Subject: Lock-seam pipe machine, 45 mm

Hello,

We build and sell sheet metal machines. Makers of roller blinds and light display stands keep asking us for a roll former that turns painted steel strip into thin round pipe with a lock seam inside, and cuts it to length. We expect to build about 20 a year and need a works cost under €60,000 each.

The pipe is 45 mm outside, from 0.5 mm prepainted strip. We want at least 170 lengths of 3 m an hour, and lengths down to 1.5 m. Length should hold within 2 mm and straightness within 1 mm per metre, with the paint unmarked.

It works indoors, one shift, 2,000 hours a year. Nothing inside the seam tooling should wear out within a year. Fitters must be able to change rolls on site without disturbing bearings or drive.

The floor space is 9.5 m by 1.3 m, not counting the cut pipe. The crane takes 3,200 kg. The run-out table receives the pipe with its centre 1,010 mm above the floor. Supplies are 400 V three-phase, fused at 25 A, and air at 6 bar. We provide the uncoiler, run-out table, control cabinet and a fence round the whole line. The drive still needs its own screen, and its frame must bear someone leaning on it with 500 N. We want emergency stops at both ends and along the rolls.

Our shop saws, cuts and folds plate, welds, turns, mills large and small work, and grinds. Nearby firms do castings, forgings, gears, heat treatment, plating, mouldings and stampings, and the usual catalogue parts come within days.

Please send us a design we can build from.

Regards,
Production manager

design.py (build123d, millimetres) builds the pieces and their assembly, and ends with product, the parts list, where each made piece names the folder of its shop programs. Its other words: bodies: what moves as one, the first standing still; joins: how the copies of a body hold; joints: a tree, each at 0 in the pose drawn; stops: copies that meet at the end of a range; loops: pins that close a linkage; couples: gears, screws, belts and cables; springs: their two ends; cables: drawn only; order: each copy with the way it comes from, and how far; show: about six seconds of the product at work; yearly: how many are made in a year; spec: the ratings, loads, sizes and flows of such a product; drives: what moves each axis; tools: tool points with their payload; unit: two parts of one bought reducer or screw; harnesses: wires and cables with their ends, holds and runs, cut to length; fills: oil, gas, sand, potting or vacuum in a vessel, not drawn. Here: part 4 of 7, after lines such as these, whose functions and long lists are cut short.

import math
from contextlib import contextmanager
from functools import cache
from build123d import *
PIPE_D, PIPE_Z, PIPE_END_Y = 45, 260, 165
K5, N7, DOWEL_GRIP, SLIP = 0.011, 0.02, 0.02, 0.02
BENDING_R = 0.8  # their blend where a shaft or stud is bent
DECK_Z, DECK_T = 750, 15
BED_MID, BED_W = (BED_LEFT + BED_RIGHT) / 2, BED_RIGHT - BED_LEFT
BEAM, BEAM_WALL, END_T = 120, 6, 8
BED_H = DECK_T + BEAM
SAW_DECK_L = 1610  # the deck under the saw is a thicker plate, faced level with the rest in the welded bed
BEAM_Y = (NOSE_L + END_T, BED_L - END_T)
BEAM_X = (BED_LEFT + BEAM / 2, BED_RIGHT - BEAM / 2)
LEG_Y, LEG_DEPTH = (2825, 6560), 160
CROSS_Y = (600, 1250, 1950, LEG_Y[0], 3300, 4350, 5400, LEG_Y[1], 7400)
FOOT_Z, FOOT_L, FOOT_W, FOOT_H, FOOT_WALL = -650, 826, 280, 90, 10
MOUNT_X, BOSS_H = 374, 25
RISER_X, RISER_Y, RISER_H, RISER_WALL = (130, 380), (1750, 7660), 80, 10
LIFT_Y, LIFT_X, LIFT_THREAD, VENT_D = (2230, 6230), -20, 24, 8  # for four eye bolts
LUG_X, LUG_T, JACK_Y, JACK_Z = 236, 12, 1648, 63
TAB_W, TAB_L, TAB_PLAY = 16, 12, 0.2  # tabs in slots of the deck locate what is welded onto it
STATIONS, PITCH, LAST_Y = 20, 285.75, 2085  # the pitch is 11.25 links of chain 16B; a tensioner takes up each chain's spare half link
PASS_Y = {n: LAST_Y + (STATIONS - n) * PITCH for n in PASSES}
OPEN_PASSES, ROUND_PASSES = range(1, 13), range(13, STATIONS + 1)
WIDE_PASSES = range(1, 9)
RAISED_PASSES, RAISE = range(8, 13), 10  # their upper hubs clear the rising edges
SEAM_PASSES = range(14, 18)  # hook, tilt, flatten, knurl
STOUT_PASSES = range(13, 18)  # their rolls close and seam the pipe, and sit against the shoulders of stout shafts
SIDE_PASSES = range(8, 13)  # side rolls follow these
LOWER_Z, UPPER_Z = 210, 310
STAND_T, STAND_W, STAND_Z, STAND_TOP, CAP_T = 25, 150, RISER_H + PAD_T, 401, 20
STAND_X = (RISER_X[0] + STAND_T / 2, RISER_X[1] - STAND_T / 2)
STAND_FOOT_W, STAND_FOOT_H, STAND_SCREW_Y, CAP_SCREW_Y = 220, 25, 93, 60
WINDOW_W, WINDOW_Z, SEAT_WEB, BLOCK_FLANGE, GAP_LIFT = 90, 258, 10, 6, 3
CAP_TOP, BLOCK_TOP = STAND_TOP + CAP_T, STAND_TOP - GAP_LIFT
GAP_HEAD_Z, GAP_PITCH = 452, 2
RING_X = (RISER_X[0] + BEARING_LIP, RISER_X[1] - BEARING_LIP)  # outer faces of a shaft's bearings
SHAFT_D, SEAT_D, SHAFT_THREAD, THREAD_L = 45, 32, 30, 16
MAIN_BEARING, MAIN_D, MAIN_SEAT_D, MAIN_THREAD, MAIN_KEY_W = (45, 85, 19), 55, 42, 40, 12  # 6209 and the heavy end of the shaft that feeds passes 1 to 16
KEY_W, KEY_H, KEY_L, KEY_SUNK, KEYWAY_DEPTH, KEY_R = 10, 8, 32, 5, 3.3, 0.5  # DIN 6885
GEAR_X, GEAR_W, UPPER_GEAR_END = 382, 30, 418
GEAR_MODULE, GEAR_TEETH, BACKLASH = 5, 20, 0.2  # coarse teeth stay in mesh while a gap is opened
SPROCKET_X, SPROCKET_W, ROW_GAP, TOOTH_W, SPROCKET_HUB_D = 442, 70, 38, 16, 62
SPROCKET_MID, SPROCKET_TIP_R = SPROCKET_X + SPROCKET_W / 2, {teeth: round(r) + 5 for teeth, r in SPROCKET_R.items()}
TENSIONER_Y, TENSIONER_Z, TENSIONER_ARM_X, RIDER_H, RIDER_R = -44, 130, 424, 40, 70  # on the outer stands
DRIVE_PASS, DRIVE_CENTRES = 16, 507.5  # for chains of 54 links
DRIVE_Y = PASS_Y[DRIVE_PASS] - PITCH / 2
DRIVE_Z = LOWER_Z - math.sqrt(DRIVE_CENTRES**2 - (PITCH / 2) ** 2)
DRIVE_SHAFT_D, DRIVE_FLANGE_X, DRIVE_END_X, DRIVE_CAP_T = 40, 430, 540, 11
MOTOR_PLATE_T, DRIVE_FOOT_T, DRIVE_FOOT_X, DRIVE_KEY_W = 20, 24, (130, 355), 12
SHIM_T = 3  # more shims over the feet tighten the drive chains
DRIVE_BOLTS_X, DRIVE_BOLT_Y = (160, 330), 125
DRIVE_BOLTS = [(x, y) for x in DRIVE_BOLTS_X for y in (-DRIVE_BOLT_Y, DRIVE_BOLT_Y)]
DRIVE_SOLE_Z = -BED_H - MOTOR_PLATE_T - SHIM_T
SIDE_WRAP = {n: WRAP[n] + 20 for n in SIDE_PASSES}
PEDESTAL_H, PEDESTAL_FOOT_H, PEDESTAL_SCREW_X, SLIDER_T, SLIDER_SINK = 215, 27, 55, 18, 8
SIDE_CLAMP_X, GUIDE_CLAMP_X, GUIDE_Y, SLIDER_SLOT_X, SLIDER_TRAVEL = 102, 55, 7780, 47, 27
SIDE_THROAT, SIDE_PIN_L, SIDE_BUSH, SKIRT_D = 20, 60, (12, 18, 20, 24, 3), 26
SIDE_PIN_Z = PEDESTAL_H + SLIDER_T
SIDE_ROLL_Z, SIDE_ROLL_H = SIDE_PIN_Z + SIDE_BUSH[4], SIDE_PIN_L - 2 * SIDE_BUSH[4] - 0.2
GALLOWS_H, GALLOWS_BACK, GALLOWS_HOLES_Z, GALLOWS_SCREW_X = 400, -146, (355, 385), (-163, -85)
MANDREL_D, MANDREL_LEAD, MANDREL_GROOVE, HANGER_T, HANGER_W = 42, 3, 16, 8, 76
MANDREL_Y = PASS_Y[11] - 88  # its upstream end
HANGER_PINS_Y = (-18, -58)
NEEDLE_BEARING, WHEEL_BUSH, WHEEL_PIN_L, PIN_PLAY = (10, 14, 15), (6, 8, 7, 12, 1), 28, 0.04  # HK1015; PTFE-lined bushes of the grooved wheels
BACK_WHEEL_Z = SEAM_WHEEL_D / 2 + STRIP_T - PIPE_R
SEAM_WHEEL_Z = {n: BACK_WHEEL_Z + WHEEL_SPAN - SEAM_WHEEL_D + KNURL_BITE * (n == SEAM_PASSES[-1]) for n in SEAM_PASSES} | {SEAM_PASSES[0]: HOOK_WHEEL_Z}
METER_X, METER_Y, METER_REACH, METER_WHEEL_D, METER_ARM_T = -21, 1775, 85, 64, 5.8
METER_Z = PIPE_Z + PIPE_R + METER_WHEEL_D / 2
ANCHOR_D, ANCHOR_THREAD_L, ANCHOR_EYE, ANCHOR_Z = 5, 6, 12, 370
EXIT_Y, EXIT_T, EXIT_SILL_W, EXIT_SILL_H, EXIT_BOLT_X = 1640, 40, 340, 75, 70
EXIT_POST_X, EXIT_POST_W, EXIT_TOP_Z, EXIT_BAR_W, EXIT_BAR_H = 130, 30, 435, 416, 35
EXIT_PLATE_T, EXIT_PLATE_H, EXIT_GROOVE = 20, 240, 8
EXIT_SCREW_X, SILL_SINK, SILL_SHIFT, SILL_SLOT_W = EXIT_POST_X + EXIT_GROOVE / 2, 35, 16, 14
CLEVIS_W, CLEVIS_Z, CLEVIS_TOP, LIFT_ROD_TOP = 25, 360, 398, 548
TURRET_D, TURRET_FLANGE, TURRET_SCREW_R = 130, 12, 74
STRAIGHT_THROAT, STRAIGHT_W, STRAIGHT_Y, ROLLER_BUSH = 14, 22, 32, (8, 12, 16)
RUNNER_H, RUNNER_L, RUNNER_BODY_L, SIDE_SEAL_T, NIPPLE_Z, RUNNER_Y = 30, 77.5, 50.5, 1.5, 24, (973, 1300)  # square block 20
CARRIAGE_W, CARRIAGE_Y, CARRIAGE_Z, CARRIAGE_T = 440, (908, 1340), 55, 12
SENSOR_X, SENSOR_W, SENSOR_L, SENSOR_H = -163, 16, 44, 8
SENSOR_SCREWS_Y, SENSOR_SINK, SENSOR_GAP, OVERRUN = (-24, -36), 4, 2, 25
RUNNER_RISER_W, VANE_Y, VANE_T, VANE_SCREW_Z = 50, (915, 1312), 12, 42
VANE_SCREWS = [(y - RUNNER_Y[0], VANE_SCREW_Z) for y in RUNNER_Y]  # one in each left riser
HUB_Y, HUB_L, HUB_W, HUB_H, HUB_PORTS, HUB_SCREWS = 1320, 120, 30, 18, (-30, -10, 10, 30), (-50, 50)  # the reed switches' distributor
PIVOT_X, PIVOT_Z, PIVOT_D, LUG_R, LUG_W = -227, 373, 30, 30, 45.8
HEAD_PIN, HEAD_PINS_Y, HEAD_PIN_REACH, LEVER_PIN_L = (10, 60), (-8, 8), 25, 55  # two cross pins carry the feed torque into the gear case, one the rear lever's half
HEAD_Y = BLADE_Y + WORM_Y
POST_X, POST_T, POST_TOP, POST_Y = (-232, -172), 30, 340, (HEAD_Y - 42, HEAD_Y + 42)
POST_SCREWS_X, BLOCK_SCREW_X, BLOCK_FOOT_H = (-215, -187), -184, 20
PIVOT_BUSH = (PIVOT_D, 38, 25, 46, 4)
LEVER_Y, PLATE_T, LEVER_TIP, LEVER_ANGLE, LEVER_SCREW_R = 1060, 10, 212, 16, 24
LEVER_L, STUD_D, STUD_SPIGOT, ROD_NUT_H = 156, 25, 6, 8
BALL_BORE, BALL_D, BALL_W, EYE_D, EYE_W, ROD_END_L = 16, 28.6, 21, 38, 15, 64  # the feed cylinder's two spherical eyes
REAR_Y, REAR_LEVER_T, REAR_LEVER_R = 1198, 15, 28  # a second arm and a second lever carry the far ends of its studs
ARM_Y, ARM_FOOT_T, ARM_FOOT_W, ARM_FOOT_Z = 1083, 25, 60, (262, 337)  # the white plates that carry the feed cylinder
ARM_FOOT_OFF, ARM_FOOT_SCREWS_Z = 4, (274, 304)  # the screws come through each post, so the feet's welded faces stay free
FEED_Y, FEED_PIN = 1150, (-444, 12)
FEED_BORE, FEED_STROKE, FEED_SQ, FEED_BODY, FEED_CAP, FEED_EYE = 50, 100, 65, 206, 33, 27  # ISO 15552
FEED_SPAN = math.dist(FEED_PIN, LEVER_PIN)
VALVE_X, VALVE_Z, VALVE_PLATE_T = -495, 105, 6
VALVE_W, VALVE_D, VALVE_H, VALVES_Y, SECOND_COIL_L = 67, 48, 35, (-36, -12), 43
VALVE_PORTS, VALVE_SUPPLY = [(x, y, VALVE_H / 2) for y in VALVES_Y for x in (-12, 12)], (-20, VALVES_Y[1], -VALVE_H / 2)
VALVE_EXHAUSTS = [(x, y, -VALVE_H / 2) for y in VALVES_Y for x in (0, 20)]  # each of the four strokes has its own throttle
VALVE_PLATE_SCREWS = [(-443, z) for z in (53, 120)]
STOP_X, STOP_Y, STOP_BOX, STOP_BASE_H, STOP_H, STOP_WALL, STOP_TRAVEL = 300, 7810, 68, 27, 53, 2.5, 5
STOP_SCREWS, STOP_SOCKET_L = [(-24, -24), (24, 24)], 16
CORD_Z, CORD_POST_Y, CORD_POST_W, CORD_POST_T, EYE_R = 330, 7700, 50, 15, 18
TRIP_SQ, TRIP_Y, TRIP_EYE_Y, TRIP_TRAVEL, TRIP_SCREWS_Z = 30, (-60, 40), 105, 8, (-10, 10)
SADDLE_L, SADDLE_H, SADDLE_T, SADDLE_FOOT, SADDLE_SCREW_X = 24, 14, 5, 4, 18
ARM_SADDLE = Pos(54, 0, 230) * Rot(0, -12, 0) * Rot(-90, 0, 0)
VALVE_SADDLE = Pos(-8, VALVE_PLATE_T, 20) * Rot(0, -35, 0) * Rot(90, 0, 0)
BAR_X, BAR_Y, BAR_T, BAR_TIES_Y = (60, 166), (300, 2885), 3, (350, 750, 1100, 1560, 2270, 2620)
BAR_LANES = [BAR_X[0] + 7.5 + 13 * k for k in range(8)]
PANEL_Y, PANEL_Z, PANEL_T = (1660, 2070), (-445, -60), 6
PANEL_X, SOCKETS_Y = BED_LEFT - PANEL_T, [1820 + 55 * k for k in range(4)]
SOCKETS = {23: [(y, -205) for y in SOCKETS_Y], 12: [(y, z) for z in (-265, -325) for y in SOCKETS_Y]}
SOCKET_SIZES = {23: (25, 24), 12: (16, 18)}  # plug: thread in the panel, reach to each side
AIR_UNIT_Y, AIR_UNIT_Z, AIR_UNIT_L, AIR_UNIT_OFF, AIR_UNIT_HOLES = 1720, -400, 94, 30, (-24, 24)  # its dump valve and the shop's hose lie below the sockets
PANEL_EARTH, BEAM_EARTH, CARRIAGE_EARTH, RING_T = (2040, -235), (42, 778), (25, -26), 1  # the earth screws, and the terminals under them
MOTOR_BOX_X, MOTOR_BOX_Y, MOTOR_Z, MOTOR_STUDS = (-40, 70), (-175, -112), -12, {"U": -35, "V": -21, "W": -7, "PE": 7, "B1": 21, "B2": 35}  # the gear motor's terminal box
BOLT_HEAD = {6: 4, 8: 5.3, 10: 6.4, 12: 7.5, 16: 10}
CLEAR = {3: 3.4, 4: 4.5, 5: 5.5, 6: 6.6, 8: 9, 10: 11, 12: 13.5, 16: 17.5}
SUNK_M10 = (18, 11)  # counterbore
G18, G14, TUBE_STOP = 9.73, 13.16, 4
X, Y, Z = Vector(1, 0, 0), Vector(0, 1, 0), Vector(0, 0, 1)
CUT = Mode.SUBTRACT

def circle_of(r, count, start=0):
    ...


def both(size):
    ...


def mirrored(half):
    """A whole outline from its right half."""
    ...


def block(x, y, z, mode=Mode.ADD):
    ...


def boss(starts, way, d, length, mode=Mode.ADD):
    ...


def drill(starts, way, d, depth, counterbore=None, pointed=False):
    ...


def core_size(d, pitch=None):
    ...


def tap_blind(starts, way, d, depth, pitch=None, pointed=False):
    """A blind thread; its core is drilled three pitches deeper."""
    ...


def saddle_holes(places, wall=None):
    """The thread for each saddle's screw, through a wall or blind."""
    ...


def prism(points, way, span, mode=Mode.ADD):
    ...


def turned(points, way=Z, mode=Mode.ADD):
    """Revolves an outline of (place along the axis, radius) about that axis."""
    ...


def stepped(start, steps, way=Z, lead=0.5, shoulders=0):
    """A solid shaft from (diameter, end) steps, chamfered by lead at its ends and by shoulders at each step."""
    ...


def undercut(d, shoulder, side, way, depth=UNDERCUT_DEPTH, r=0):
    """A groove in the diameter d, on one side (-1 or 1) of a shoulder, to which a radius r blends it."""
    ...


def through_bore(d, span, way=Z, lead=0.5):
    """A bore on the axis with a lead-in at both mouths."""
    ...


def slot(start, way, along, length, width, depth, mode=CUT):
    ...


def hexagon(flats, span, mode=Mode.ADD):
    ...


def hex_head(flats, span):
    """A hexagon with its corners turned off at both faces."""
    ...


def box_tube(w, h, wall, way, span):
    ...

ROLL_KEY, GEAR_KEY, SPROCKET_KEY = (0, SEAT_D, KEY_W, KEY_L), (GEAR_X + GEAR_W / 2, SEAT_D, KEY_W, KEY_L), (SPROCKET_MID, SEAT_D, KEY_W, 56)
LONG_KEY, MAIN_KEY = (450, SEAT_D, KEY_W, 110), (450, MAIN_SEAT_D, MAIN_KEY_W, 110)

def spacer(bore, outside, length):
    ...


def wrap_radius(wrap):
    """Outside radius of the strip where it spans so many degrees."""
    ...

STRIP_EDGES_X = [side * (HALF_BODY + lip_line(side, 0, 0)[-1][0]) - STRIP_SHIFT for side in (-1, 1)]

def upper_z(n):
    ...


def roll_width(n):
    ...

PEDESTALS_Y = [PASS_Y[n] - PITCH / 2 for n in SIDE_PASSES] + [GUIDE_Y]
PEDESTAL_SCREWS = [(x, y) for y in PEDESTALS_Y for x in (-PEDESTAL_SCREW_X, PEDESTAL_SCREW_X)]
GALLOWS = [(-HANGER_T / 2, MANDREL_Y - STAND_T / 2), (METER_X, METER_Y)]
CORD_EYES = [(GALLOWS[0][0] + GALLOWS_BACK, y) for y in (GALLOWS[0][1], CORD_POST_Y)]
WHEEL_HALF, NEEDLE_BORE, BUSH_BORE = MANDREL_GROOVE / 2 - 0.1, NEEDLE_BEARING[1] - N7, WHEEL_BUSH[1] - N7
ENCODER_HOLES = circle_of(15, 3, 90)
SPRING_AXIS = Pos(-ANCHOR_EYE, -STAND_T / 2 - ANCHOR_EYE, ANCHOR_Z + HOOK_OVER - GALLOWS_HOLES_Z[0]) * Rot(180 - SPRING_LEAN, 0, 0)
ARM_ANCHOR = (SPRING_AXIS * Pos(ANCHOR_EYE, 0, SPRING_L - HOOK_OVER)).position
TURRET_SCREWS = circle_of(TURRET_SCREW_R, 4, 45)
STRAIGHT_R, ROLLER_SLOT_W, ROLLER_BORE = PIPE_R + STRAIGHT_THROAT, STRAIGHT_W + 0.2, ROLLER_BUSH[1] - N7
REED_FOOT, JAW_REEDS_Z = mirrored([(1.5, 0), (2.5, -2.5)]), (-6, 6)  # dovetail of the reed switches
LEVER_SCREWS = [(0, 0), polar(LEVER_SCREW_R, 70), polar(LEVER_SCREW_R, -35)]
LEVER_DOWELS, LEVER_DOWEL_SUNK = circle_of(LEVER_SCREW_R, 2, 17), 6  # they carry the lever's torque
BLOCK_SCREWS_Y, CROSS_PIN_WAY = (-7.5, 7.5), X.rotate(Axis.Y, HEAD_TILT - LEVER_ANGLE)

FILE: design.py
def make_pivot_block():
    sole, toe = POST_TOP - PIVOT_Z, POST_X[1] - PIVOT_X
    with BuildPart() as eye:
        prism([(-28, sole), (toe, sole), (toe, sole + BLOCK_FOOT_H), (28, sole + BLOCK_FOOT_H, 8), (28, 0), (0, 28, "arc"), (-28, 0)], Y, both(POST_T))
        through_bore(PIVOT_BUSH[1] - N7, both(POST_T), Y)
        drill([(BLOCK_SCREW_X - PIVOT_X, y, sole) for y in BLOCK_SCREWS_Y], Z, CLEAR[8], BLOCK_FOOT_H)
    return eye.part


def make_pivot_shaft():  # its flange carries the front lever; the gear case and the rear lever are pinned to it
    start, end = LEVER_Y + PLATE_T - HEAD_Y, REAR_Y + REAR_LEVER_T - HEAD_Y
    with BuildPart() as shaft:
        stepped(start, [(66, start + 12), (PIVOT_D - 0.04, end + 4)], Y, 1, 0.5)
        tap_blind([(0, start, 0)], Y, 8, 14)
        drill([(x, start, z) for x, z in LEVER_SCREWS[1:]], Y, 8, 12)
        drill([(x, start, z) for x, z in LEVER_DOWELS], Y, 8 - DOWEL_GRIP, 12)
        for d, places_y in ((HEAD_PIN[0], HEAD_PINS_Y), (8, [end - REAR_LEVER_T / 2])):
            drill([Y * y - CROSS_PIN_WAY * PIVOT_D for y in places_y], CROSS_PIN_WAY, d - DOWEL_GRIP, 2 * PIVOT_D)
    return shaft.part


def make_feed_lever():
    with BuildPart() as lever:
        prism([(0, 35), (-LEVER_TIP, 19, 6), (-LEVER_TIP, -19, 6), (0, -35), (35, 0, "arc")], Y, (0, PLATE_T))
        drill([(x, 0, z) for x, z in LEVER_SCREWS], Y, CLEAR[8], PLATE_T)
        drill([(x, PLATE_T, z) for x, z in LEVER_DOWELS], -Y, 8, LEVER_DOWEL_SUNK + 1)
        drill([(-LEVER_L, PLATE_T, 0)], -Y, 16, STUD_SPIGOT + 1)
    return lever.part


def make_rear_lever():
    r = REAR_LEVER_R
    with BuildPart() as lever:
        prism([(0, r), (-LEVER_TIP, 19, 6), (-LEVER_TIP, -19, 6), (0, -r), (r, 0, "arc")], Y, (0, REAR_LEVER_T))
        drill([(0, 0, 0)], Y, PIVOT_D, REAR_LEVER_T)
        drill([(-LEVER_L, 0, 0)], Y, BALL_BORE, REAR_LEVER_T)
        drill([Y * REAR_LEVER_T / 2 + CROSS_PIN_WAY * r], -CROSS_PIN_WAY, 8 - DOWEL_GRIP, 2 * r)
    return lever.part


def eye_stud(start, root, plate_y, rear_t):
    """A stud from a front plate through one of the feed cylinder's eyes. Its nut clamps ball, spacer and rear plate."""
    end = REAR_Y + rear_t - FEED_Y
    stepped(start, [(root, plate_y + PLATE_T - FEED_Y), (STUD_D, -BALL_W / 2), (BALL_BORE - SLIP, end - 1), (12, end + 16)], Y, 1.2, 0.3)
    undercut(BALL_BORE - SLIP, -BALL_W / 2, 1, Y, r=BENDING_R)
    undercut(12, end - 1, 1, Y, 1.3)


def make_eye_spacer():
    return spacer(BALL_BORE, STUD_D - 1, REAR_Y - FEED_Y - BALL_W / 2)


def make_lever_stud():
    with BuildPart() as stud:
        eye_stud(LEVER_Y + PLATE_T - STUD_SPIGOT - FEED_Y, 15.95, LEVER_Y, REAR_LEVER_T)
    return stud.part


def make_cylinder_stud():
    with BuildPart() as stud:
        eye_stud(ARM_Y - 20 - FEED_Y, 12, ARM_Y, PLATE_T)
        undercut(12, ARM_Y + PLATE_T - FEED_Y, -1, Y, 1.3)
    return stud.part


def arm_plate(hole):
    """Its origin is the cylinder's lower pin."""
    root = POST_X[0] - ARM_FOOT_T
    outline = [(root, ARM_FOOT_Z[0]), (root, ARM_FOOT_Z[1]), (root - 20, 358), (-372, 358), (-453, 272), (-463, 12), (-435, -17, "arc"), (-406, 8), (-359, 266, 8)]
    prism([(p[0] - FEED_PIN[0], p[1] - FEED_PIN[1], *p[2:]) for p in outline], Y, (0, PLATE_T))
    drill([(0, 0, 0)], Y, hole, PLATE_T)


def make_cylinder_arm():
    with BuildPart() as arm:
        arm_plate(12.2)
        drill([(x - FEED_PIN[0], 0, z - FEED_PIN[1]) for x, z in VALVE_PLATE_SCREWS], Y, 6, PLATE_T)
        saddle_holes([ARM_SADDLE], PLATE_T)
    return arm.part


def make_rear_arm():
    with BuildPart() as arm:
        arm_plate(BALL_BORE)
    return arm.part


def make_arm_foot():
    with BuildPart() as foot:
        block((-ARM_FOOT_T, 0), both(ARM_FOOT_W), (0, ARM_FOOT_Z[1] - ARM_FOOT_Z[0]))
        drill([(0, -ARM_FOOT_OFF, z - ARM_FOOT_Z[0]) for z in ARM_FOOT_SCREWS_Z], -X, core_size(10), ARM_FOOT_T - 4, (10, ARM_FOOT_T - 6.5))
    return foot.part


FEED_TOP, ROD_SHOULDER = FEED_EYE + FEED_BODY, FEED_SPAN - ROD_END_L - ROD_NUT_H
FEED_PORTS_Z = (FEED_EYE + FEED_CAP / 2, FEED_TOP - FEED_CAP / 2)


def spherical_eye():
    boss([Y * -EYE_W / 2], Y, EYE_D, EYE_W)
    Sphere(BALL_D / 2 + 0.03, rotation=(90, 0, 0), mode=CUT)


def make_eye_ball():
    half, r = BALL_W / 2, BALL_D / 2
    rim = math.sqrt(r**2 - half**2)
    with BuildPart() as ball:
        turned([(-half, BALL_BORE / 2), (-half, rim), (0, r, "arc"), (half, rim), (half, BALL_BORE / 2)], Y)
    return ball.part


def make_feed_cylinder_body():  # with its rear eye, whose pin is the origin
    half = FEED_SQ / 2
    with BuildPart() as body:
        for size, span in ((half, (FEED_EYE - 10, FEED_EYE + FEED_CAP)), (half - 3, (FEED_EYE, FEED_TOP)), (half, (FEED_TOP - FEED_CAP, FEED_TOP))):
            prism(mirrored([(size, -size, 7), (size, size, 7)]), Z, span)
        block(both(EYE_D), both(EYE_W), (0, FEED_EYE))
        spherical_eye()  # ISO MP6, size 50
        boss([(0, 0, FEED_TOP)], Z, 40, 27)
        drill([(0, 0, FEED_EYE + FEED_CAP)], Z, 20.1, FEED_BODY, (FEED_BORE, FEED_BODY - 2 * FEED_CAP))
        drill([(-half, 0, z) for z in FEED_PORTS_Z], X, 8, 20, (G14, 12))
        drill([(16 - half, 0, FEED_PORTS_Z[0])], Z, 6, FEED_PORTS_Z[1] - FEED_PORTS_Z[0])
        prism([(half - 3 + v, u) for u, v in REED_FOOT], Z, (FEED_EYE + FEED_CAP, FEED_TOP - FEED_CAP), CUT)
    return body.part


def make_feed_cylinder_rod():
    with BuildPart() as rod:
        stepped(FEED_EYE + FEED_CAP, [(FEED_BORE - 0.1, FEED_TOP - FEED_CAP - FEED_STROKE), (20, ROD_SHOULDER), (16, ROD_SHOULDER + 32)])
    return rod.part


def make_rod_eye():  # rod end M16x1.5
    with BuildPart() as eye:
        turned([(-ROD_END_L, 0), (-ROD_END_L, 10.5), (-30, 10.5), (-20, 7), (-15, 7), (-15, 0)])
        hexagon(22, (-ROD_END_L, 8 - ROD_END_L))
        spherical_eye()
        drill([Z * -ROD_END_L], Z, 16, 28)
    return eye.part


VALVE_SCREWS = [(-28, 0), (28, 0)]
LOOP_WAY = Vector(0.8, 0, -0.6)  # the hanging lines leave along the valve plate's lower edge
TIE_SLOTS = [((132, 0, 32), X, 20), ((-90, 0, 5), Z, 36), ((-40, 0, -58.5), LOOP_WAY, 20), ((0, 0, -88.5), LOOP_WAY, 36)]


def make_valve_plate():  # its origin is behind the middle of the valves
    with BuildPart() as plate:
        prism([(72, -65, 6), (72, 20, 6), (148, 20, 6), (148, 40, 6), (-98, 40, 20), (-98, -25, 30), (26, -118, 4), (26, -65, 6)], Y, (0, VALVE_PLATE_T))
        for centre, along, length in TIE_SLOTS:
            slot(centre, Y, along, length, 6, VALVE_PLATE_T)
        drill([(x - VALVE_X, 0, z - VALVE_Z) for x, z in VALVE_PLATE_SCREWS], Y, CLEAR[6], VALVE_PLATE_T)
        drill([(x, 0, z) for x, z in VALVE_SCREWS], Y, 4, VALVE_PLATE_T)
        drill([(CARRIAGE_EARTH[0], 0, CARRIAGE_EARTH[1])], Y, 6, VALVE_PLATE_T)
        saddle_holes([VALVE_SADDLE], VALVE_PLATE_T)
    return plate.part


def make_valve_block():  # two 5/2 valves side by side with one supply port, their coils, and the plug that these share
    end = -VALVE_W / 2
    with BuildPart() as valves:
        block(both(VALVE_W), (-VALVE_D, 0), both(VALVE_H))
        block((-end, SECOND_COIL_L - end), [VALVES_Y[0] + v for v in both(22)], both(30))  # the jaw valve's second coil
        for y in VALVES_Y:
            block((end - 14, end), [y + v for v in both(22)], both(30))
            block((end - 43, end - 14), [y + v for v in both(22)], (-14, 40))
            boss([(end - 43, y, 0)], -X, 14, 9)
        block((end - 41, end - 16), VALVES_Y, (16, 38))
        drill(VALVE_PORTS, -Z, G14, 10)
        drill([VALVE_SUPPLY, *VALVE_EXHAUSTS], Z, G14, 10)
        drill([(x, 0, z) for x, z in VALVE_SCREWS], -Y, CLEAR[4], VALVE_D)
    return valves.part


# ---------------------------------------------------------------- emergency stops and cable saddles


def make_stop_base():  # the closed box, with a socket M12 and two wells for its screws
    with BuildPart() as base:
        box_tube(STOP_BOX, STOP_BOX, STOP_WALL, Z, (0, STOP_H))
        for z in (0, STOP_H - STOP_WALL):
            block(both(STOP_BOX - 4), both(STOP_BOX - 4), (z, z + STOP_WALL))
        block(both(30), both(30), (STOP_BASE_H, STOP_H))  # contact blocks
        boss([(0, 0, STOP_H)], Z, 30, 11)
        drill([(0, 0, STOP_H - STOP_TRAVEL)], Z, 18.1, 20)
        boss([(x, y, 0) for x, y in STOP_SCREWS], Z, 12, STOP_H)
        drill([(x, y, STOP_H) for x, y in STOP_SCREWS], -Z, CLEAR[4], STOP_H, (9, STOP_H - STOP_WALL))
        boss([(0, -STOP_BOX / 2, STOP_BASE_H / 2)], -Y, 12, STOP_SOCKET_L)
        boss([(0, -STOP_BOX / 2, STOP_BASE_H / 2)], -Y, 19, 3)
    return base.part


def make_stop_button():
    with BuildPart() as button:
        turned([(0, 0), (0, 9), (20, 9), (20, 20), (39, 20, 9), (39, 0)])
    return button.part


def make_trip_switch():  # its back lies on x = 0
    with BuildPart() as switch:
        prism([(x - TRIP_SQ / 2, z, 3) for x, z in mirrored([(TRIP_SQ / 2, z) for z in both(TRIP_SQ)])], Y, TRIP_Y)
        boss([(-TRIP_SQ / 2, TRIP_Y[1], 0)], Y, 24, 40)
        boss([(-TRIP_SQ, TRIP_Y[1] - 16, 0)], -X, 18, 14)  # reset knob
        drill([(-TRIP_SQ / 2, TRIP_Y[1], 0)], Y, 8.1, 40, (16, TRIP_TRAVEL + 4))
        drill([(0, 0, z) for z in TRIP_SCREWS_Z], -X, CLEAR[4], TRIP_SQ)
    return switch.part


def make_trip_plunger():
    with BuildPart() as plunger:
        stepped(TRIP_Y[1], [(15.9, TRIP_Y[1] + 4), (8, TRIP_EYE_Y - 12), (4, TRIP_EYE_Y - 9)], Y)
        with Locations((0, TRIP_EYE_Y, 0)):
            Torus(9, 2.5)
    return plunger.part


def make_eye_bolt():  # DIN 580 M8
    with BuildPart() as bolt:
        turned([(-13, 0), (-13, 4, 0.8), (0, 4), (0, 10), (2.7, 10), (6, 2.2), (6, 0)])
        with Locations(Plane((0, 0, EYE_R), z_dir=Y)):
            Torus(EYE_R - 4.2, 4)
    return bolt.part


def make_cord_post():
    with BuildPart() as post:
        prism(mirrored([(TAB_W / 2, -TAB_L), (TAB_W / 2, 0), (CORD_POST_W / 2, 0), (15, CORD_Z + 20, 10)]), X, (0, CORD_POST_T))
        drill([(0, 0, CORD_Z)], X, 8, CORD_POST_T)
    return post.part


def make_gland():  # M20 x 1.5, closed on the mill motor's cable
    with BuildPart() as gland:
        turned([(-8, 5), (-8, 10), (0, 10), (0, 9.6), (6, 9.6), (6, 13), (22, 13), (27, 9.6), (27, 5)])
        hexagon(24, (0, 4))
        drill([(0, 0, 0)], Z, 10, 4)
    return gland.part


def make_cable_saddle():  # it hangs below its seat
    with BuildPart() as saddle:
        block(both(SADDLE_L), both(SADDLE_T), (-SADDLE_H, 0))
        block(both(SADDLE_L / 2), both(SADDLE_T), (SADDLE_T - SADDLE_H, 0), CUT)
        block((-SADDLE_L / 2, SADDLE_SCREW_X + 5), both(10), (-SADDLE_FOOT, 0))
        drill([(SADDLE_SCREW_X, 0, 0)], -Z, CLEAR[5], SADDLE_FOOT)
    return saddle.part


# ---------------------------------------------------------------- service panel, air supply and sensors


def make_cable_bar():
    with BuildPart() as bar:
        block(BAR_X, BAR_Y, (-BAR_T, 0))
        with BuildSketch():  # slots for the ties
            with Locations(*[((a + b) / 2, y) for a, b in zip(BAR_LANES, BAR_LANES[1:]) for y in BAR_TIES_Y]):
                SlotOverall(16, 4, rotation=90)
        extrude(amount=-BAR_T, mode=CUT)
    return bar.part


def make_service_panel():  # its outer face lies on x = 0
    (front, back), (low, top) = PANEL_Y, PANEL_Z
    with BuildPart() as panel:
        prism([(front, top), (front, low, 15), (back, low, 15), (back, top)], X, (0, PANEL_T))
        for plug, (thread, _) in SOCKET_SIZES.items():
            drill([(0, y, z) for y, z in SOCKETS[plug]], X, thread, PANEL_T)
        drill([(0, AIR_UNIT_Y, AIR_UNIT_Z + z) for z in AIR_UNIT_HOLES], X, 5, PANEL_T)
        drill([(0, *PANEL_EARTH)], X, 6, PANEL_T)
    return panel.part


def make_panel_socket(plug):
    """A feed-through with a round socket at each end."""
    thread, reach = SOCKET_SIZES[plug]
    with BuildPart() as socket:
        stepped(-reach, [(plug, -8), (thread, 0), (plug, reach)])
        hex_head(thread + 5, (0, 5))
        for out in (Z, -Z):
            drill([out * reach], -out, plug - 2, reach / 2)
            boss([out * reach], -out, plug - 4, reach / 2)  # the insert
    return socket.part


AIR_UNIT_PORTS = [(Vector(s * AIR_UNIT_L / 2, -AIR_UNIT_OFF, 0), X * s) for s in (-1, 1)]


def make_air_unit():  # its bracket lies on y = 0
    regulator, oiler = ((x, -AIR_UNIT_OFF, 0) for x in (-27, 27))
    with BuildPart() as unit:
        block(both(AIR_UNIT_L), (-AIR_UNIT_OFF - 20, 20 - AIR_UNIT_OFF), both(28))
        boss([regulator, oiler], -Z, 34, 88)  # bowls
        boss([regulator], Z, 29, 68)  # knob
        boss([oiler], Z, 16, 36)  # drip dome
        boss([Vector(regulator) - Y * 19], -Y, 40, 24)  # gauge
        block(both(13), (-4, 0), both(61))
        block(both(4), (-AIR_UNIT_OFF, 0), both(24))
        drill([(0, 0, z) for z in AIR_UNIT_HOLES], -Y, CLEAR[5], 4)
        for middle, out in AIR_UNIT_PORTS:
            drill([middle], -out, 6, AIR_UNIT_L / 2, (G14, 9))
    return unit.part


def make_dump_valve():  # a sliding sleeve shuts and vents it; the shop's hose couples to its nipple
    with BuildPart() as valve:
        stepped(-8, [(G14, 0), (15, 14), (26, 38), (15, 48), (12, 54), (9.5, 57), (12, 61), (10, 68)])
        for z in (0, 42):
            hexagon(19, (z, z + 6))
        drill([(0, 0, -8)], Z, 7, 76)
    return valve.part


def make_exhaust_throttle():
    with BuildPart() as throttle:
        stepped(-7, [(G14, 0), (13, 18), (5, 26)])
        hexagon(15, (0, 6))
        hexagon(8, (18, 21))
    return throttle.part


def make_limit_vane():  # its origin is on the deck, below the side of the front riser
    (front, back), sole, top = (y - RUNNER_Y[0] for y in VANE_Y), SENSOR_H + SENSOR_GAP, CARRIAGE_Z - 2
    with BuildPart() as vane:
        prism([(front, sole, 1), (back, sole, 1), (back, top, 4), (-18, top, 4), (-18, sole + 8, 8), (front, sole + 6, 3)], X, (-VANE_T, 0))
        drill([(0, y, z) for y, z in VANE_SCREWS], -X, CLEAR[5], VANE_T)
    return vane.part


def make_limit_sensor():  # its nose lies on y = 0, and its face looks up
    with BuildPart() as sensor:
        prism(mirrored([(SENSOR_W / 2, -SENSOR_L, 2), (SENSOR_W / 2, 0, 2)]), Z, (0, SENSOR_H))
        drill([(0, y, SENSOR_H) for y in SENSOR_SCREWS_Y], -Z, CLEAR[3], SENSOR_H, (6.5, SENSOR_SINK))
    return sensor.part


REED_SCREW = Vector(0, 5.5, 8)


def make_reed_switch():  # a set screw wedges its foot in the cylinder's groove
    with BuildPart() as switch:
        block(both(6), (0, 6), both(24))
        prism(REED_FOOT, Z, both(24))
        drill([REED_SCREW + Y], -Y, 2, 9)
    return switch.part


def make_sensor_hub():  # its back lies on x = 0
    with BuildPart() as hub:
        prism(mirrored([(HUB_L / 2, -HUB_W / 2, 4), (HUB_L / 2, HUB_W / 2, 4)]), X, (-HUB_H, 0))
        drill([(-HUB_H, y, 0) for y in HUB_PORTS], X, 8, 7)
        drill([(-HUB_H, y, 0) for y in HUB_SCREWS], X, CLEAR[4], HUB_H, (8, HUB_H - 3))
    return hub.part


# ---------------------------------------------------------------- fitting: places, bodies and order

PLACES, BODIES = {}, {"frame": []}
JOINS, JOINTS, COUPLES, ORDER = [], [], [], []
DECK = Pos(0, 0, DECK_Z)
ABOUT = Rot(0, 0, 180)
SIDES = (-1, 1)


def at(x, y, z, way=None, frame=DECK):
    """A place in a frame; way points the piece's z axis."""
    return frame * (Pos(x, y, z) if way is None else Plane((x, y, z), z_dir=way).location)


def numbers(vector):
    return [round(v, 5) for v in vector]


def point(x, y, z, frame=DECK):
    return numbers(at(x, y, z, frame=frame).position)


def heading(way, frame):
    return numbers(Plane(frame).from_local_coords(way) - frame.position)


def also(name, places, body="frame"):
    """Adds copies of a piece to the last step, and returns their names."""
    known = PLACES.setdefault(name, [])
    copies = [f"{name}-{len(known) + k + 1}" for k in range(len(places))]
    known += places
    BODIES.setdefault(body, []).extend(copies)
    ORDER[-1]["put"] += copies
    return copies


def put(name, places, travel=0, way=Z, body="frame", **words):
    """A new step: the copies come from so far along way, which is taken in the piece's own axes."""
    ORDER.append({"put": [], **({"from": heading(way, places[0]), "travel": travel} if travel else {}), **words})
    return also(name, places, body)


def screw(name, places, body="frame", beyond=()):
    """Screws, rods and pins go in along their axis by their length; beyond leads on out of a tight place."""
    length = int(name.split("x")[-1]) + 1
    if beyond:
        return put(name, places, body=body, path=[heading(Z * length, places[0]), *map(numbers, beyond)])
    return put(name, places, length, Z, body)


def bearing(number, place, travel, way, shaft_body, housing_body="frame"):  # all are sealed and greased for life (2RS)
    """Returns the names of its inner and its outer ring."""
    return put(f"Bearing {number} inner ring", [place], travel, way, shaft_body) + also(f"Bearing {number} outer ring", [place], housing_body)


def join(kind, copies, others):
    """Each copy to its partner, or all to one."""
    JOINS.extend([copy, others[k % len(others)], kind] for k, copy in enumerate(copies))
    return copies


def hinge(name, on, through, axis, **words):
    return {"name": name, "type": "hinge", "on": on, "moves": name, "at": through, "axis": numbers(axis), **words}


def slide(name, on, through, axis, span, **words):
    return {**hinge(name, on, through, axis, **words), "type": "slide", "range": list(span)}


@contextmanager
def aside(name, travel, way):
    """The steps within are done on the bench; the group then goes in as one."""
    first = len(ORDER)
    yield
    ORDER[first:] = [{"group": name, "steps": ORDER[first:]}, {"put": ["@" + name], "from": numbers(way), "travel": travel}]


def fit_bed():
    middle = -DECK_T - BEAM / 2
    deck = put("Deck", [at(0, 0, 0)])
    saw_deck = join("weld", put("Saw deck", [at(0, 0, 0)], 20, -Y), deck)
    beams = join("weld", join("weld", put("Beam", [at(x, BEAM_Y[0], middle) for x in BEAM_X], 20, -Z), deck), saw_deck)
    ends_y = (BEAM_Y[0] - END_T / 2, BEAM_Y[1] + END_T / 2)
    members = put("Cross member", [at(BED_MID, y, middle) for y in CROSS_Y], BEAM, -Z)
    members += put("Bed end", [at(BED_MID, y, middle) for y in ends_y], BEAM, -Z)
    join("weld", members, [(saw_deck if y < SAW_DECK_L else deck)[0] for y in CROSS_Y + ends_y])
    members += put("Motor plate", [at(0, DRIVE_Y, -BED_H)], 20, -Z)
    for beam in beams:
        join("weld", members, [beam])
    for y in LEG_Y:
        legs = join("weld", put("Leg", [at(x, y, FOOT_Z) for x in BEAM_X], 20, -Z), beams)
        foot = put("Foot", [at(BED_MID, y, FOOT_Z)], 10, -Z)
        join("weld", legs, foot)
        join("weld", put("Foot boss", [at(BED_MID + s * MOUNT_X, y, FOOT_Z - FOOT_WALL, -Z) for s in SIDES], FOOT_H), foot)
    x = sum(RISER_X) / 2
    join("weld", put("Lifting boss", [at(LIFT_X, y, -DECK_T, -Z) for y in LIFT_Y], BEAM), deck)
    with aside("riser", 20, Z):
        riser = join("weld", put("Riser", [at(x, RISER_Y[0] + END_T, RISER_H)]), deck)
        join("weld", put("Lifting boss", [at(x, y, RISER_H - RISER_WALL, -Z) for y in LIFT_Y], RISER_H), riser)
    join("weld", put("Riser end", [at(x, y, 0) for y in (RISER_Y[0] + END_T / 2, RISER_Y[1] - END_T / 2)], RISER_H), riser)
    for name, x in zip(("Stand strip", "Outer stand strip"), STAND_X):
        join("weld", put(name, [at(x, RISER_Y[0], RISER_H)], 20), riser)
    join("weld", put("Jack lug", [at(LUG_X, JACK_Y, 0), at(-LUG_X, JACK_Y, 0) * ABOUT], 20), deck)
    join("weld", put("Cord post", [at(CORD_EYES[0][0], CORD_POST_Y, 0)], 20), deck)
    join("weld", [member for member, y in zip(members, CROSS_Y) if y < BAR_Y[1]], put("Cable bar", [at(0, 0, -BED_H)], 20, -Z))
    join("weld", put("Service panel", [at(PANEL_X, 0, 0)], 20, -X), beams)
    put("Levelling mount", [at(BED_MID + s * MOUNT_X, y, -DECK_Z) for y in LEG_Y for s in SIDES], 140, -Z)


def lower_body(n):
    return "mill" if n == DRIVE_PASS else f"lower shaft {n}"


def shaft_frames(n):
    """A geared upper shaft stands half a tooth on."""
    turn = 180 / GEAR_TEETH * (n in ROUND_PASSES)
    return {lower_body(n): at(0, PASS_Y[n], LOWER_Z), f"upper shaft {n}": at(0, PASS_Y[n], upper_z(n)) * Rot(turn, 0, 0)}


def fit_key(key, body, frame):
    x, d, width, length = key
    put(f"Key {width}x{KEY_H}x{length}", [at(x, 0, d / 2 - KEY_SUNK, frame=frame)], KEY_H, body=body)


# (passes, lower shaft, upper shaft); the first row that has a pass holds
SHAFT_NAMES = [(WIDE_PASSES, "Lower shaft", "Idle shaft"), (OPEN_PASSES, "Short lower shaft", "Short idle shaft"),
               (STOUT_PASSES, "Seam lower shaft", "Seam upper shaft"), (ROUND_PASSES, "Geared lower shaft", "Geared shaft")]


def fit_stands(n):
    """Each bearing block is a body that its gap screw lifts; the two of a pass are set alike."""
    y, shafts = PASS_Y[n], shaft_frames(n)
    block_name = "Raised block" if n in RAISED_PASSES else "Bearing block"

    def fit_shaft(name, body, near_seat="frame", far_seat="frame"):
        """Both bearings are pressed on at the bench, by their inner rings. Returns the rings of the far one."""
        frame = shafts[body]
        with aside(f"{body} with bearings", 280, X):
            shaft = put(name, [frame], body=body)
            near = bearing(6009 if n in STOUT_PASSES else 6207, at(RING_X[0], 0, 0, X, frame), 260, -Z, body, near_seat)
            far = bearing(6209 if name == "Main shaft" else 6207, at(RING_X[1], 0, 0, -X, frame), 175, -Z, body, far_seat)
            join("press", [near[0], far[0]], shaft)
        JOINTS.append(hinge(body, near_seat, point(STAND_X[0], 0, 0, frame), X))
        return far

    def close_stand(side, x, turn):
        gap, spindle = f"{side} gap {n}", f"{side} gap screw {n}"
        screw("Cap screw M12x45", [at(x, y + s * STAND_SCREW_Y, STAND_Z + STAND_FOOT_H) for s in SIDES])
        with aside(f"{side} cap {n}", 40, X):
            gap_screw = put("Gap screw", [at(x, y, BLOCK_TOP)], body=spindle)
            nut = put("Nut M16", [at(x, y, CAP_TOP)], 55, -Z, spindle)
            cap = put("Stand cap", [at(x, y, STAND_TOP) * turn], 40, -Z)
        screw("Cap screw M10x25", [at(x, y + s * CAP_SCREW_Y, CAP_TOP - SUNK_M10[1]) for s in SIDES])
        JOINTS.extend([slide(gap, "frame", point(x, y, upper_z(n)), Z, (0, GAP_LIFT), holds_by=nut + cap), hinge(spindle, gap, point(x, y, CAP_TOP), Z)])
        COUPLES.append({"follows": spindle, "drive": gap, "ratio": 360 / GAP_PITCH, "between": gap_screw + cap})

    put("Seam stand" if n in STOUT_PASSES else "Stand", [at(STAND_X[0], y, STAND_Z)], 20)
    put("Seam block" if n in STOUT_PASSES else block_name, [at(STAND_X[0], y, upper_z(n))], 30, X, f"inner gap {n}")
    close_stand("inner", STAND_X[0], Rot())
    lower, upper = shafts
    lower_name, upper_name = next(names for passes, *names in SHAFT_NAMES if n in passes)
    fit_shaft("Main shaft" if n == DRIVE_PASS else lower_name, lower)
    rings = fit_shaft(upper_name, upper, f"inner gap {n}", f"outer gap {n}")
    put(block_name, [at(STAND_X[1], y, upper_z(n)) * ABOUT], 180, -X, f"outer gap {n}")
    put("Main stand" if n == DRIVE_PASS else "Stand", [at(STAND_X[1], y, STAND_Z) * ABOUT], 180, -X)
    # Only the shaft links the two blocks: the fitter turns both screws by the same amount
    COUPLES.append({"follows": f"outer gap {n}", "drive": f"inner gap {n}", "ratio": 1, "between": rings[::-1]})
    close_stand("outer", STAND_X[1], ABOUT)


TRAIN = []  # the chains join each (body, sprocket) of this row to the next


def fit_rolls(n):
    shafts, main = shaft_frames(n), n == DRIVE_PASS
    (lower, lower_frame), (upper, upper_frame) = shafts.items()
    for body, frame in shafts.items():
        if n not in STOUT_PASSES:
            put("Short spacer" if n in WIDE_PASSES else "Long spacer", [at(roll_width(n) / 2, 0, 0, X, frame)], 245, -Z, body)
        if body == lower or n in ROUND_PASSES:
            fit_key(ROLL_KEY, body, frame)
    put("Round roll" if n in ROUND_PASSES else f"Lower roll {n}", [lower_frame], 200, -X, lower)
    also("Round roll" if n in ROUND_PASSES else f"Upper roll {n}", [upper_frame], upper)
    for body, frame in shafts.items():
        put("Ring nut M30", [at(-roll_width(n) / 2, 0, 0, -X, frame)], 20, body=body)
    if n not in (DRIVE_PASS, STATIONS):  # upstream of the motor the lower strands are slack, downstream the upper ones
        sizing = n > DRIVE_PASS
        put(("Inner", "Outer")[(n + sizing) % 2] + " top" * sizing + " tensioner", [at(RISER_X[1], PASS_Y[n] + TENSIONER_Y, TENSIONER_Z)], 180, X)
    if n in ROUND_PASSES:
        fit_key(MAIN_KEY if main else LONG_KEY, lower, lower_frame)
        driver = put("Main gear" if main else "Gear", [at(RING_X[1], 0, 0, frame=lower_frame)], 155, X, lower)
        fit_key(GEAR_KEY, upper, upper_frame)
        driven = put("Upper gear", [at(RING_X[1], 0, 0, frame=upper_frame)], 155, X, upper)
        put("Ring nut M30", [at(UPPER_GEAR_END, 0, 0, X, upper_frame)], 20, body=upper)
        COUPLES.append({"follows": upper, "drive": lower, "ratio": -1, "between": driven + driver})
    else:
        put("Drive spacer", [at(RING_X[1], 0, 0, X, lower_frame)], 155, body=lower)
        fit_key(SPROCKET_KEY, lower, lower_frame)
    name = "Sprocket" if n < DRIVE_PASS else "Main sprocket" if main else "Stepped sprocket" if n == DRIVE_PASS + 1 else "Small sprocket"
    TRAIN.append((lower, *put(name, [at(SPROCKET_MID, 0, 0, frame=lower_frame)], 90, X, lower)))
    put(f"Ring nut M{MAIN_THREAD if main else SHAFT_THREAD}", [at(SPROCKET_X + SPROCKET_W, 0, 0, X, lower_frame)], 20, body=lower)


MOTOR_BOX = at(0, DRIVE_Y + MOTOR_BOX_Y[1], DRIVE_Z + MOTOR_Z)
MOTOR_GLAND = at(MOTOR_BOX_X[1], -30, 0, X, MOTOR_BOX)

def fit_mill_drive():
    frame = at(0, DRIVE_Y, DRIVE_Z)
    put("Motor shim", [at(0, DRIVE_Y + DRIVE_BOLT_Y, DRIVE_SOLE_Z), at(0, DRIVE_Y - DRIVE_BOLT_Y, DRIVE_SOLE_Z + SHIM_T) * Rot(180, 0, 0)], 10, -Z)
    put("Gear motor case", [frame], path=[[0, 0, -40], [0, 40, 0], [750, 0, 0]])
    also("Gear motor shaft", [frame], "gear motor")
    also("Gear motor lid", [frame])
    put("Gland M20", [MOTOR_GLAND], 10)
    for x, y in DRIVE_BOLTS:
        screw("Hex bolt M16x45", [at(x, DRIVE_Y + y, DRIVE_SOLE_Z - DRIVE_FOOT_T, -Z)], beyond=[Z * -250])
    TRAIN.insert(DRIVE_PASS, ("gear motor", *put("Drive sprocket", [at(SPROCKET_MID, 0, 0, frame=frame)], 105, X, "gear motor")))
    put("Drive cap", [at(SPROCKET_X + SPROCKET_W, 0, 0, X, frame)], 50, body="gear motor")
    screw("Hex bolt M16x35", [at(DRIVE_END_X + DRIVE_CAP_T, 0, 0, X, frame)], "gear motor")
    chained = []
    for k in (*range(DRIVE_PASS - 1, -1, -1), *range(DRIVE_PASS, STATIONS)):
        row, y, forming = (k + 1) % 2, PASS_Y[k + (k <= DRIVE_PASS)], k < DRIVE_PASS - 1
        (follower, wheel), (leader, driver) = TRAIN[k : k + 2] if forming else TRAIN[k : k + 2][::-1]
        name = "Station chain" if forming else "Sizing chain" if k > DRIVE_PASS else "Drive chain"
        (chain,) = put(name, [at(SPROCKET_MID + both(ROW_GAP)[row], y, LOWER_Z) * (ABOUT if k == DRIVE_PASS else Rot())], in_place="opened")
        chained.append({"follows": follower, "drive": leader, "between": [wheel, driver], "belt": chain})
    COUPLES[:0] = chained


def fit_gallows(x, y):
    put("Gallows", [at(x, y, 0)], 100, -X)
    for u in GALLOWS_SCREW_X:
        screw("Cap screw M12x40", [at(x + u, y, PEDESTAL_FOOT_H)], beyond=[Y * STAND_T, X * -250])


def fit_mandrel_wheel(name, body, place, way, bushed=False):
    """Its needle bearing is pressed in first, or two bushes whose flanges take the thrust. Returns its pin."""
    with aside(body, 25, way):
        wheel = put(name, [place], body=body)
        if bushed:
            for s in SIDES:
                join("press", put("Wheel bush", [at(s * WHEEL_HALF, 0, 0, X * -s, place)], 15, -Z, body), wheel)
        else:
            join("press", put("Needle bearing", [at(-NEEDLE_BEARING[2] / 2, 0, 0, X, place)], 20, Z, body), wheel)
    JOINTS.append(hinge(body, "frame", numbers(place.position), X))
    return put("Dowel 6x28", [at(-WHEEL_PIN_L / 2, 0, 0, X, place)], 40) if bushed else put("Wheel pin", [place * Rot(180 * (way == Z), 0, 0)], 40, -X)


def fit_mandrel():
    frame = at(0, MANDREL_Y, PIPE_Z)
    fit_gallows(*GALLOWS[0])
    put("Mandrel hanger", [frame], 160)
    screw("Cap screw M10x25", [at(HANGER_T / 2, GALLOWS[0][1], z, X) for z in GALLOWS_HOLES_Z])
    with aside("mandrel", MANDREL_Y - RISER_Y[0], -Y):
        mandrel = put("Mandrel", [frame])
        for n, name in zip(SEAM_PASSES, ("Hook wheel", "Tilt wheel", "Flat wheel", "Knurl wheel")):
            join("press", fit_mandrel_wheel(name, f"seam wheel {n}", at(0, PASS_Y[n], PIPE_Z + SEAM_WHEEL_Z[n]), Z, n in SEAM_PASSES[:2]), mandrel)
            join("press", fit_mandrel_wheel("Backing wheel", f"backing wheel {n}", at(0, PASS_Y[n], PIPE_Z + BACK_WHEEL_Z), -Z), mandrel)
    join("press", put("Dowel 8x40", [at(-20, y, 0, X, frame) for y in HANGER_PINS_Y], 45), mandrel)


# Rolls on upright pins: body: (piece, x, y)
UPRIGHT_ROLLS = {f"{hand} side roll {n}": (f"Side roll {n}", s * (wrap_radius(SIDE_WRAP[n]) + SIDE_THROAT), PASS_Y[n] - PITCH / 2) for n in SIDE_PASSES for s, hand in zip(SIDES, ("left", "right"))}
UPRIGHT_ROLLS["left guide roller"] = ("Guide roller", STRIP_EDGES_X[0] - SIDE_THROAT, GUIDE_Y)
UPRIGHT_ROLLS["right guide roller"] = ("Guide roller", STRIP_EDGES_X[1] + SIDE_THROAT, GUIDE_Y)


def fit_side_rolls():
    put("Pedestal", [at(0, y, 0) for y in PEDESTALS_Y], 320, -X)
    screw("Cap screw M12x40", [at(x, y, PEDESTAL_FOOT_H) for x, y in PEDESTAL_SCREWS])
    for body, (name, x, y) in UPRIGHT_ROLLS.items():
        clamp_x = math.copysign(GUIDE_CLAMP_X if y == GUIDE_Y else SIDE_CLAMP_X, x)
        put("Slider", [at(x, y, PEDESTAL_H) * (Rot() if clamp_x > x else ABOUT)], 200)
        screw("Cap screw M10x25", [at(clamp_x, y, SIDE_PIN_Z - SLIDER_SINK)])
        with aside(body, 200, Vector(math.copysign(0.6, x), 0, 0.8)):
            piece = put(name, [at(x, y, SIDE_ROLL_Z)], body=body)
            for z, way in ((SIDE_PIN_Z, Z), (SIDE_ROLL_Z + SIDE_ROLL_H + SIDE_BUSH[4], -Z)):
                join("press", put("Roll bush", [at(x, y, z, way)], 20, -Z, body), piece)
        put("Roll pin", [at(x, y, SIDE_PIN_Z)], 80)


TURRET = at(0, EXIT_Y + EXIT_PLATE_T / 2, PIPE_Z)
STRAIGHTENERS = {f"straightening roller {k + 1}": at(x * STRAIGHT_R, STRAIGHT_Y, z * STRAIGHT_R, (-z, 0, x), TURRET) for k, (x, z) in enumerate(circle_of(1, 4))}


def fit_exit_head():
    for s in SIDES:
        screw("Hex bolt M12x120", [at(s * (EXIT_SILL_W / 2 + BOLT_HEAD[12]), JACK_Y, JACK_Z, X * -s)])
        put("Nut M12", [at(s * (LUG_X + LUG_T), JACK_Y, JACK_Z, X * s)], 55)
    with aside("exit frame", 100, Z):
        put("Exit sill", [at(0, EXIT_Y, 0)])
        put("Exit post", [at(EXIT_POST_X, EXIT_Y, EXIT_SILL_H), at(-EXIT_POST_X, EXIT_Y, EXIT_SILL_H) * ABOUT], 20)
        screw("Cap screw M10x60", [at(s * EXIT_SCREW_X, EXIT_Y, SILL_SINK, -Z) for s in SIDES])
    put("Washer M12", [at(s * EXIT_BOLT_X, EXIT_Y, EXIT_SILL_H) for s in SIDES], 10)
    screw("Hex bolt M12x90", [at(s * EXIT_BOLT_X, EXIT_Y, EXIT_SILL_H + 2.5) for s in SIDES])
    put("Exit plate", [at(0, EXIT_Y, PIPE_Z)], 300)
    put("Lift clevis", [at(0, EXIT_Y, CLEVIS_Z)], 40)
    screw("Cap screw M10x40", [at(0, EXIT_Y - EXIT_T / 2, CLEVIS_Z, -Y)])
    screw("Threaded rod M12x168", [at(0, EXIT_Y, LIFT_ROD_TOP)])
    put("Nut M12", [at(0, EXIT_Y, CLEVIS_TOP)], 155)
    put("Thin nut M12", [at(0, EXIT_Y, EXIT_TOP_Z, -Z)], 125, -Z)
    put("Exit bar", [at(0, EXIT_Y, EXIT_TOP_Z)], 120)
    screw("Cap screw M10x45", [at(s * EXIT_SCREW_X, EXIT_Y, EXIT_TOP_Z + EXIT_BAR_H - SUNK_M10[1]) for s in SIDES])
    put("Nut M12", [at(0, EXIT_Y, EXIT_TOP_Z + EXIT_BAR_H)], 85)
    with aside("turret", 40, Y):
        turret = put("Turret", [TURRET])
        for body, place in STRAIGHTENERS.items():
            with aside(body, 40, Y):
                roller = put("Straightening roller", [place], body=body)
                join("press", put("Roller bush", [place * Pos(0, 0, -ROLLER_BUSH[2] / 2)], 25, body=body), roller)
            join("press", put("Dowel 8x50", [place * Pos(0, 0, -25)], 90), turret)
    for x, z in TURRET_SCREWS:
        screw("Cap screw M8x25", [at(x, TURRET_FLANGE, z, Y, TURRET)])


ARM, ENCODER = at(METER_X, METER_Y, GALLOWS_HOLES_Z[0]), at(METER_X, METER_Y + METER_REACH, METER_Z)
ARM_SPRING = ARM * SPRING_AXIS


def fit_measuring_wheel():
    fit_gallows(*GALLOWS[1])
    with aside("measuring arm", 30, X):
        put("Measuring arm", [ARM], body="measuring arm")
        put("Spring anchor", [at(*ARM_ANCHOR, frame=ARM) * Rot(90, -90, 0)], 8, body="measuring arm")
        put("Encoder case", [ENCODER], 25, -X, "measuring arm")
        also("Encoder shaft", [ENCODER], "measuring wheel")
        screw("Cap screw M3x10", [at(METER_ARM_T, y, z, X, ENCODER) for y, z in ENCODER_HOLES], "measuring arm")
        put("Measuring wheel", [at(-METER_X, 0, 0, frame=ENCODER)], 20, X, "measuring wheel")
        screw("Set screw M4x6", [at(-METER_X - 9.5, 0, 9, frame=ENCODER)], "measuring wheel")
    put("Arm pin", [at(METER_X, METER_Y, z, X) for z in GALLOWS_HOLES_Z], 25)
    put("Spring anchor", [at(METER_X - ANCHOR_EYE, METER_Y - STAND_T / 2, ANCHOR_Z) * Rot(90, 0, 0)], 8)
    put("Arm spring", [ARM_SPRING], 20, -X)
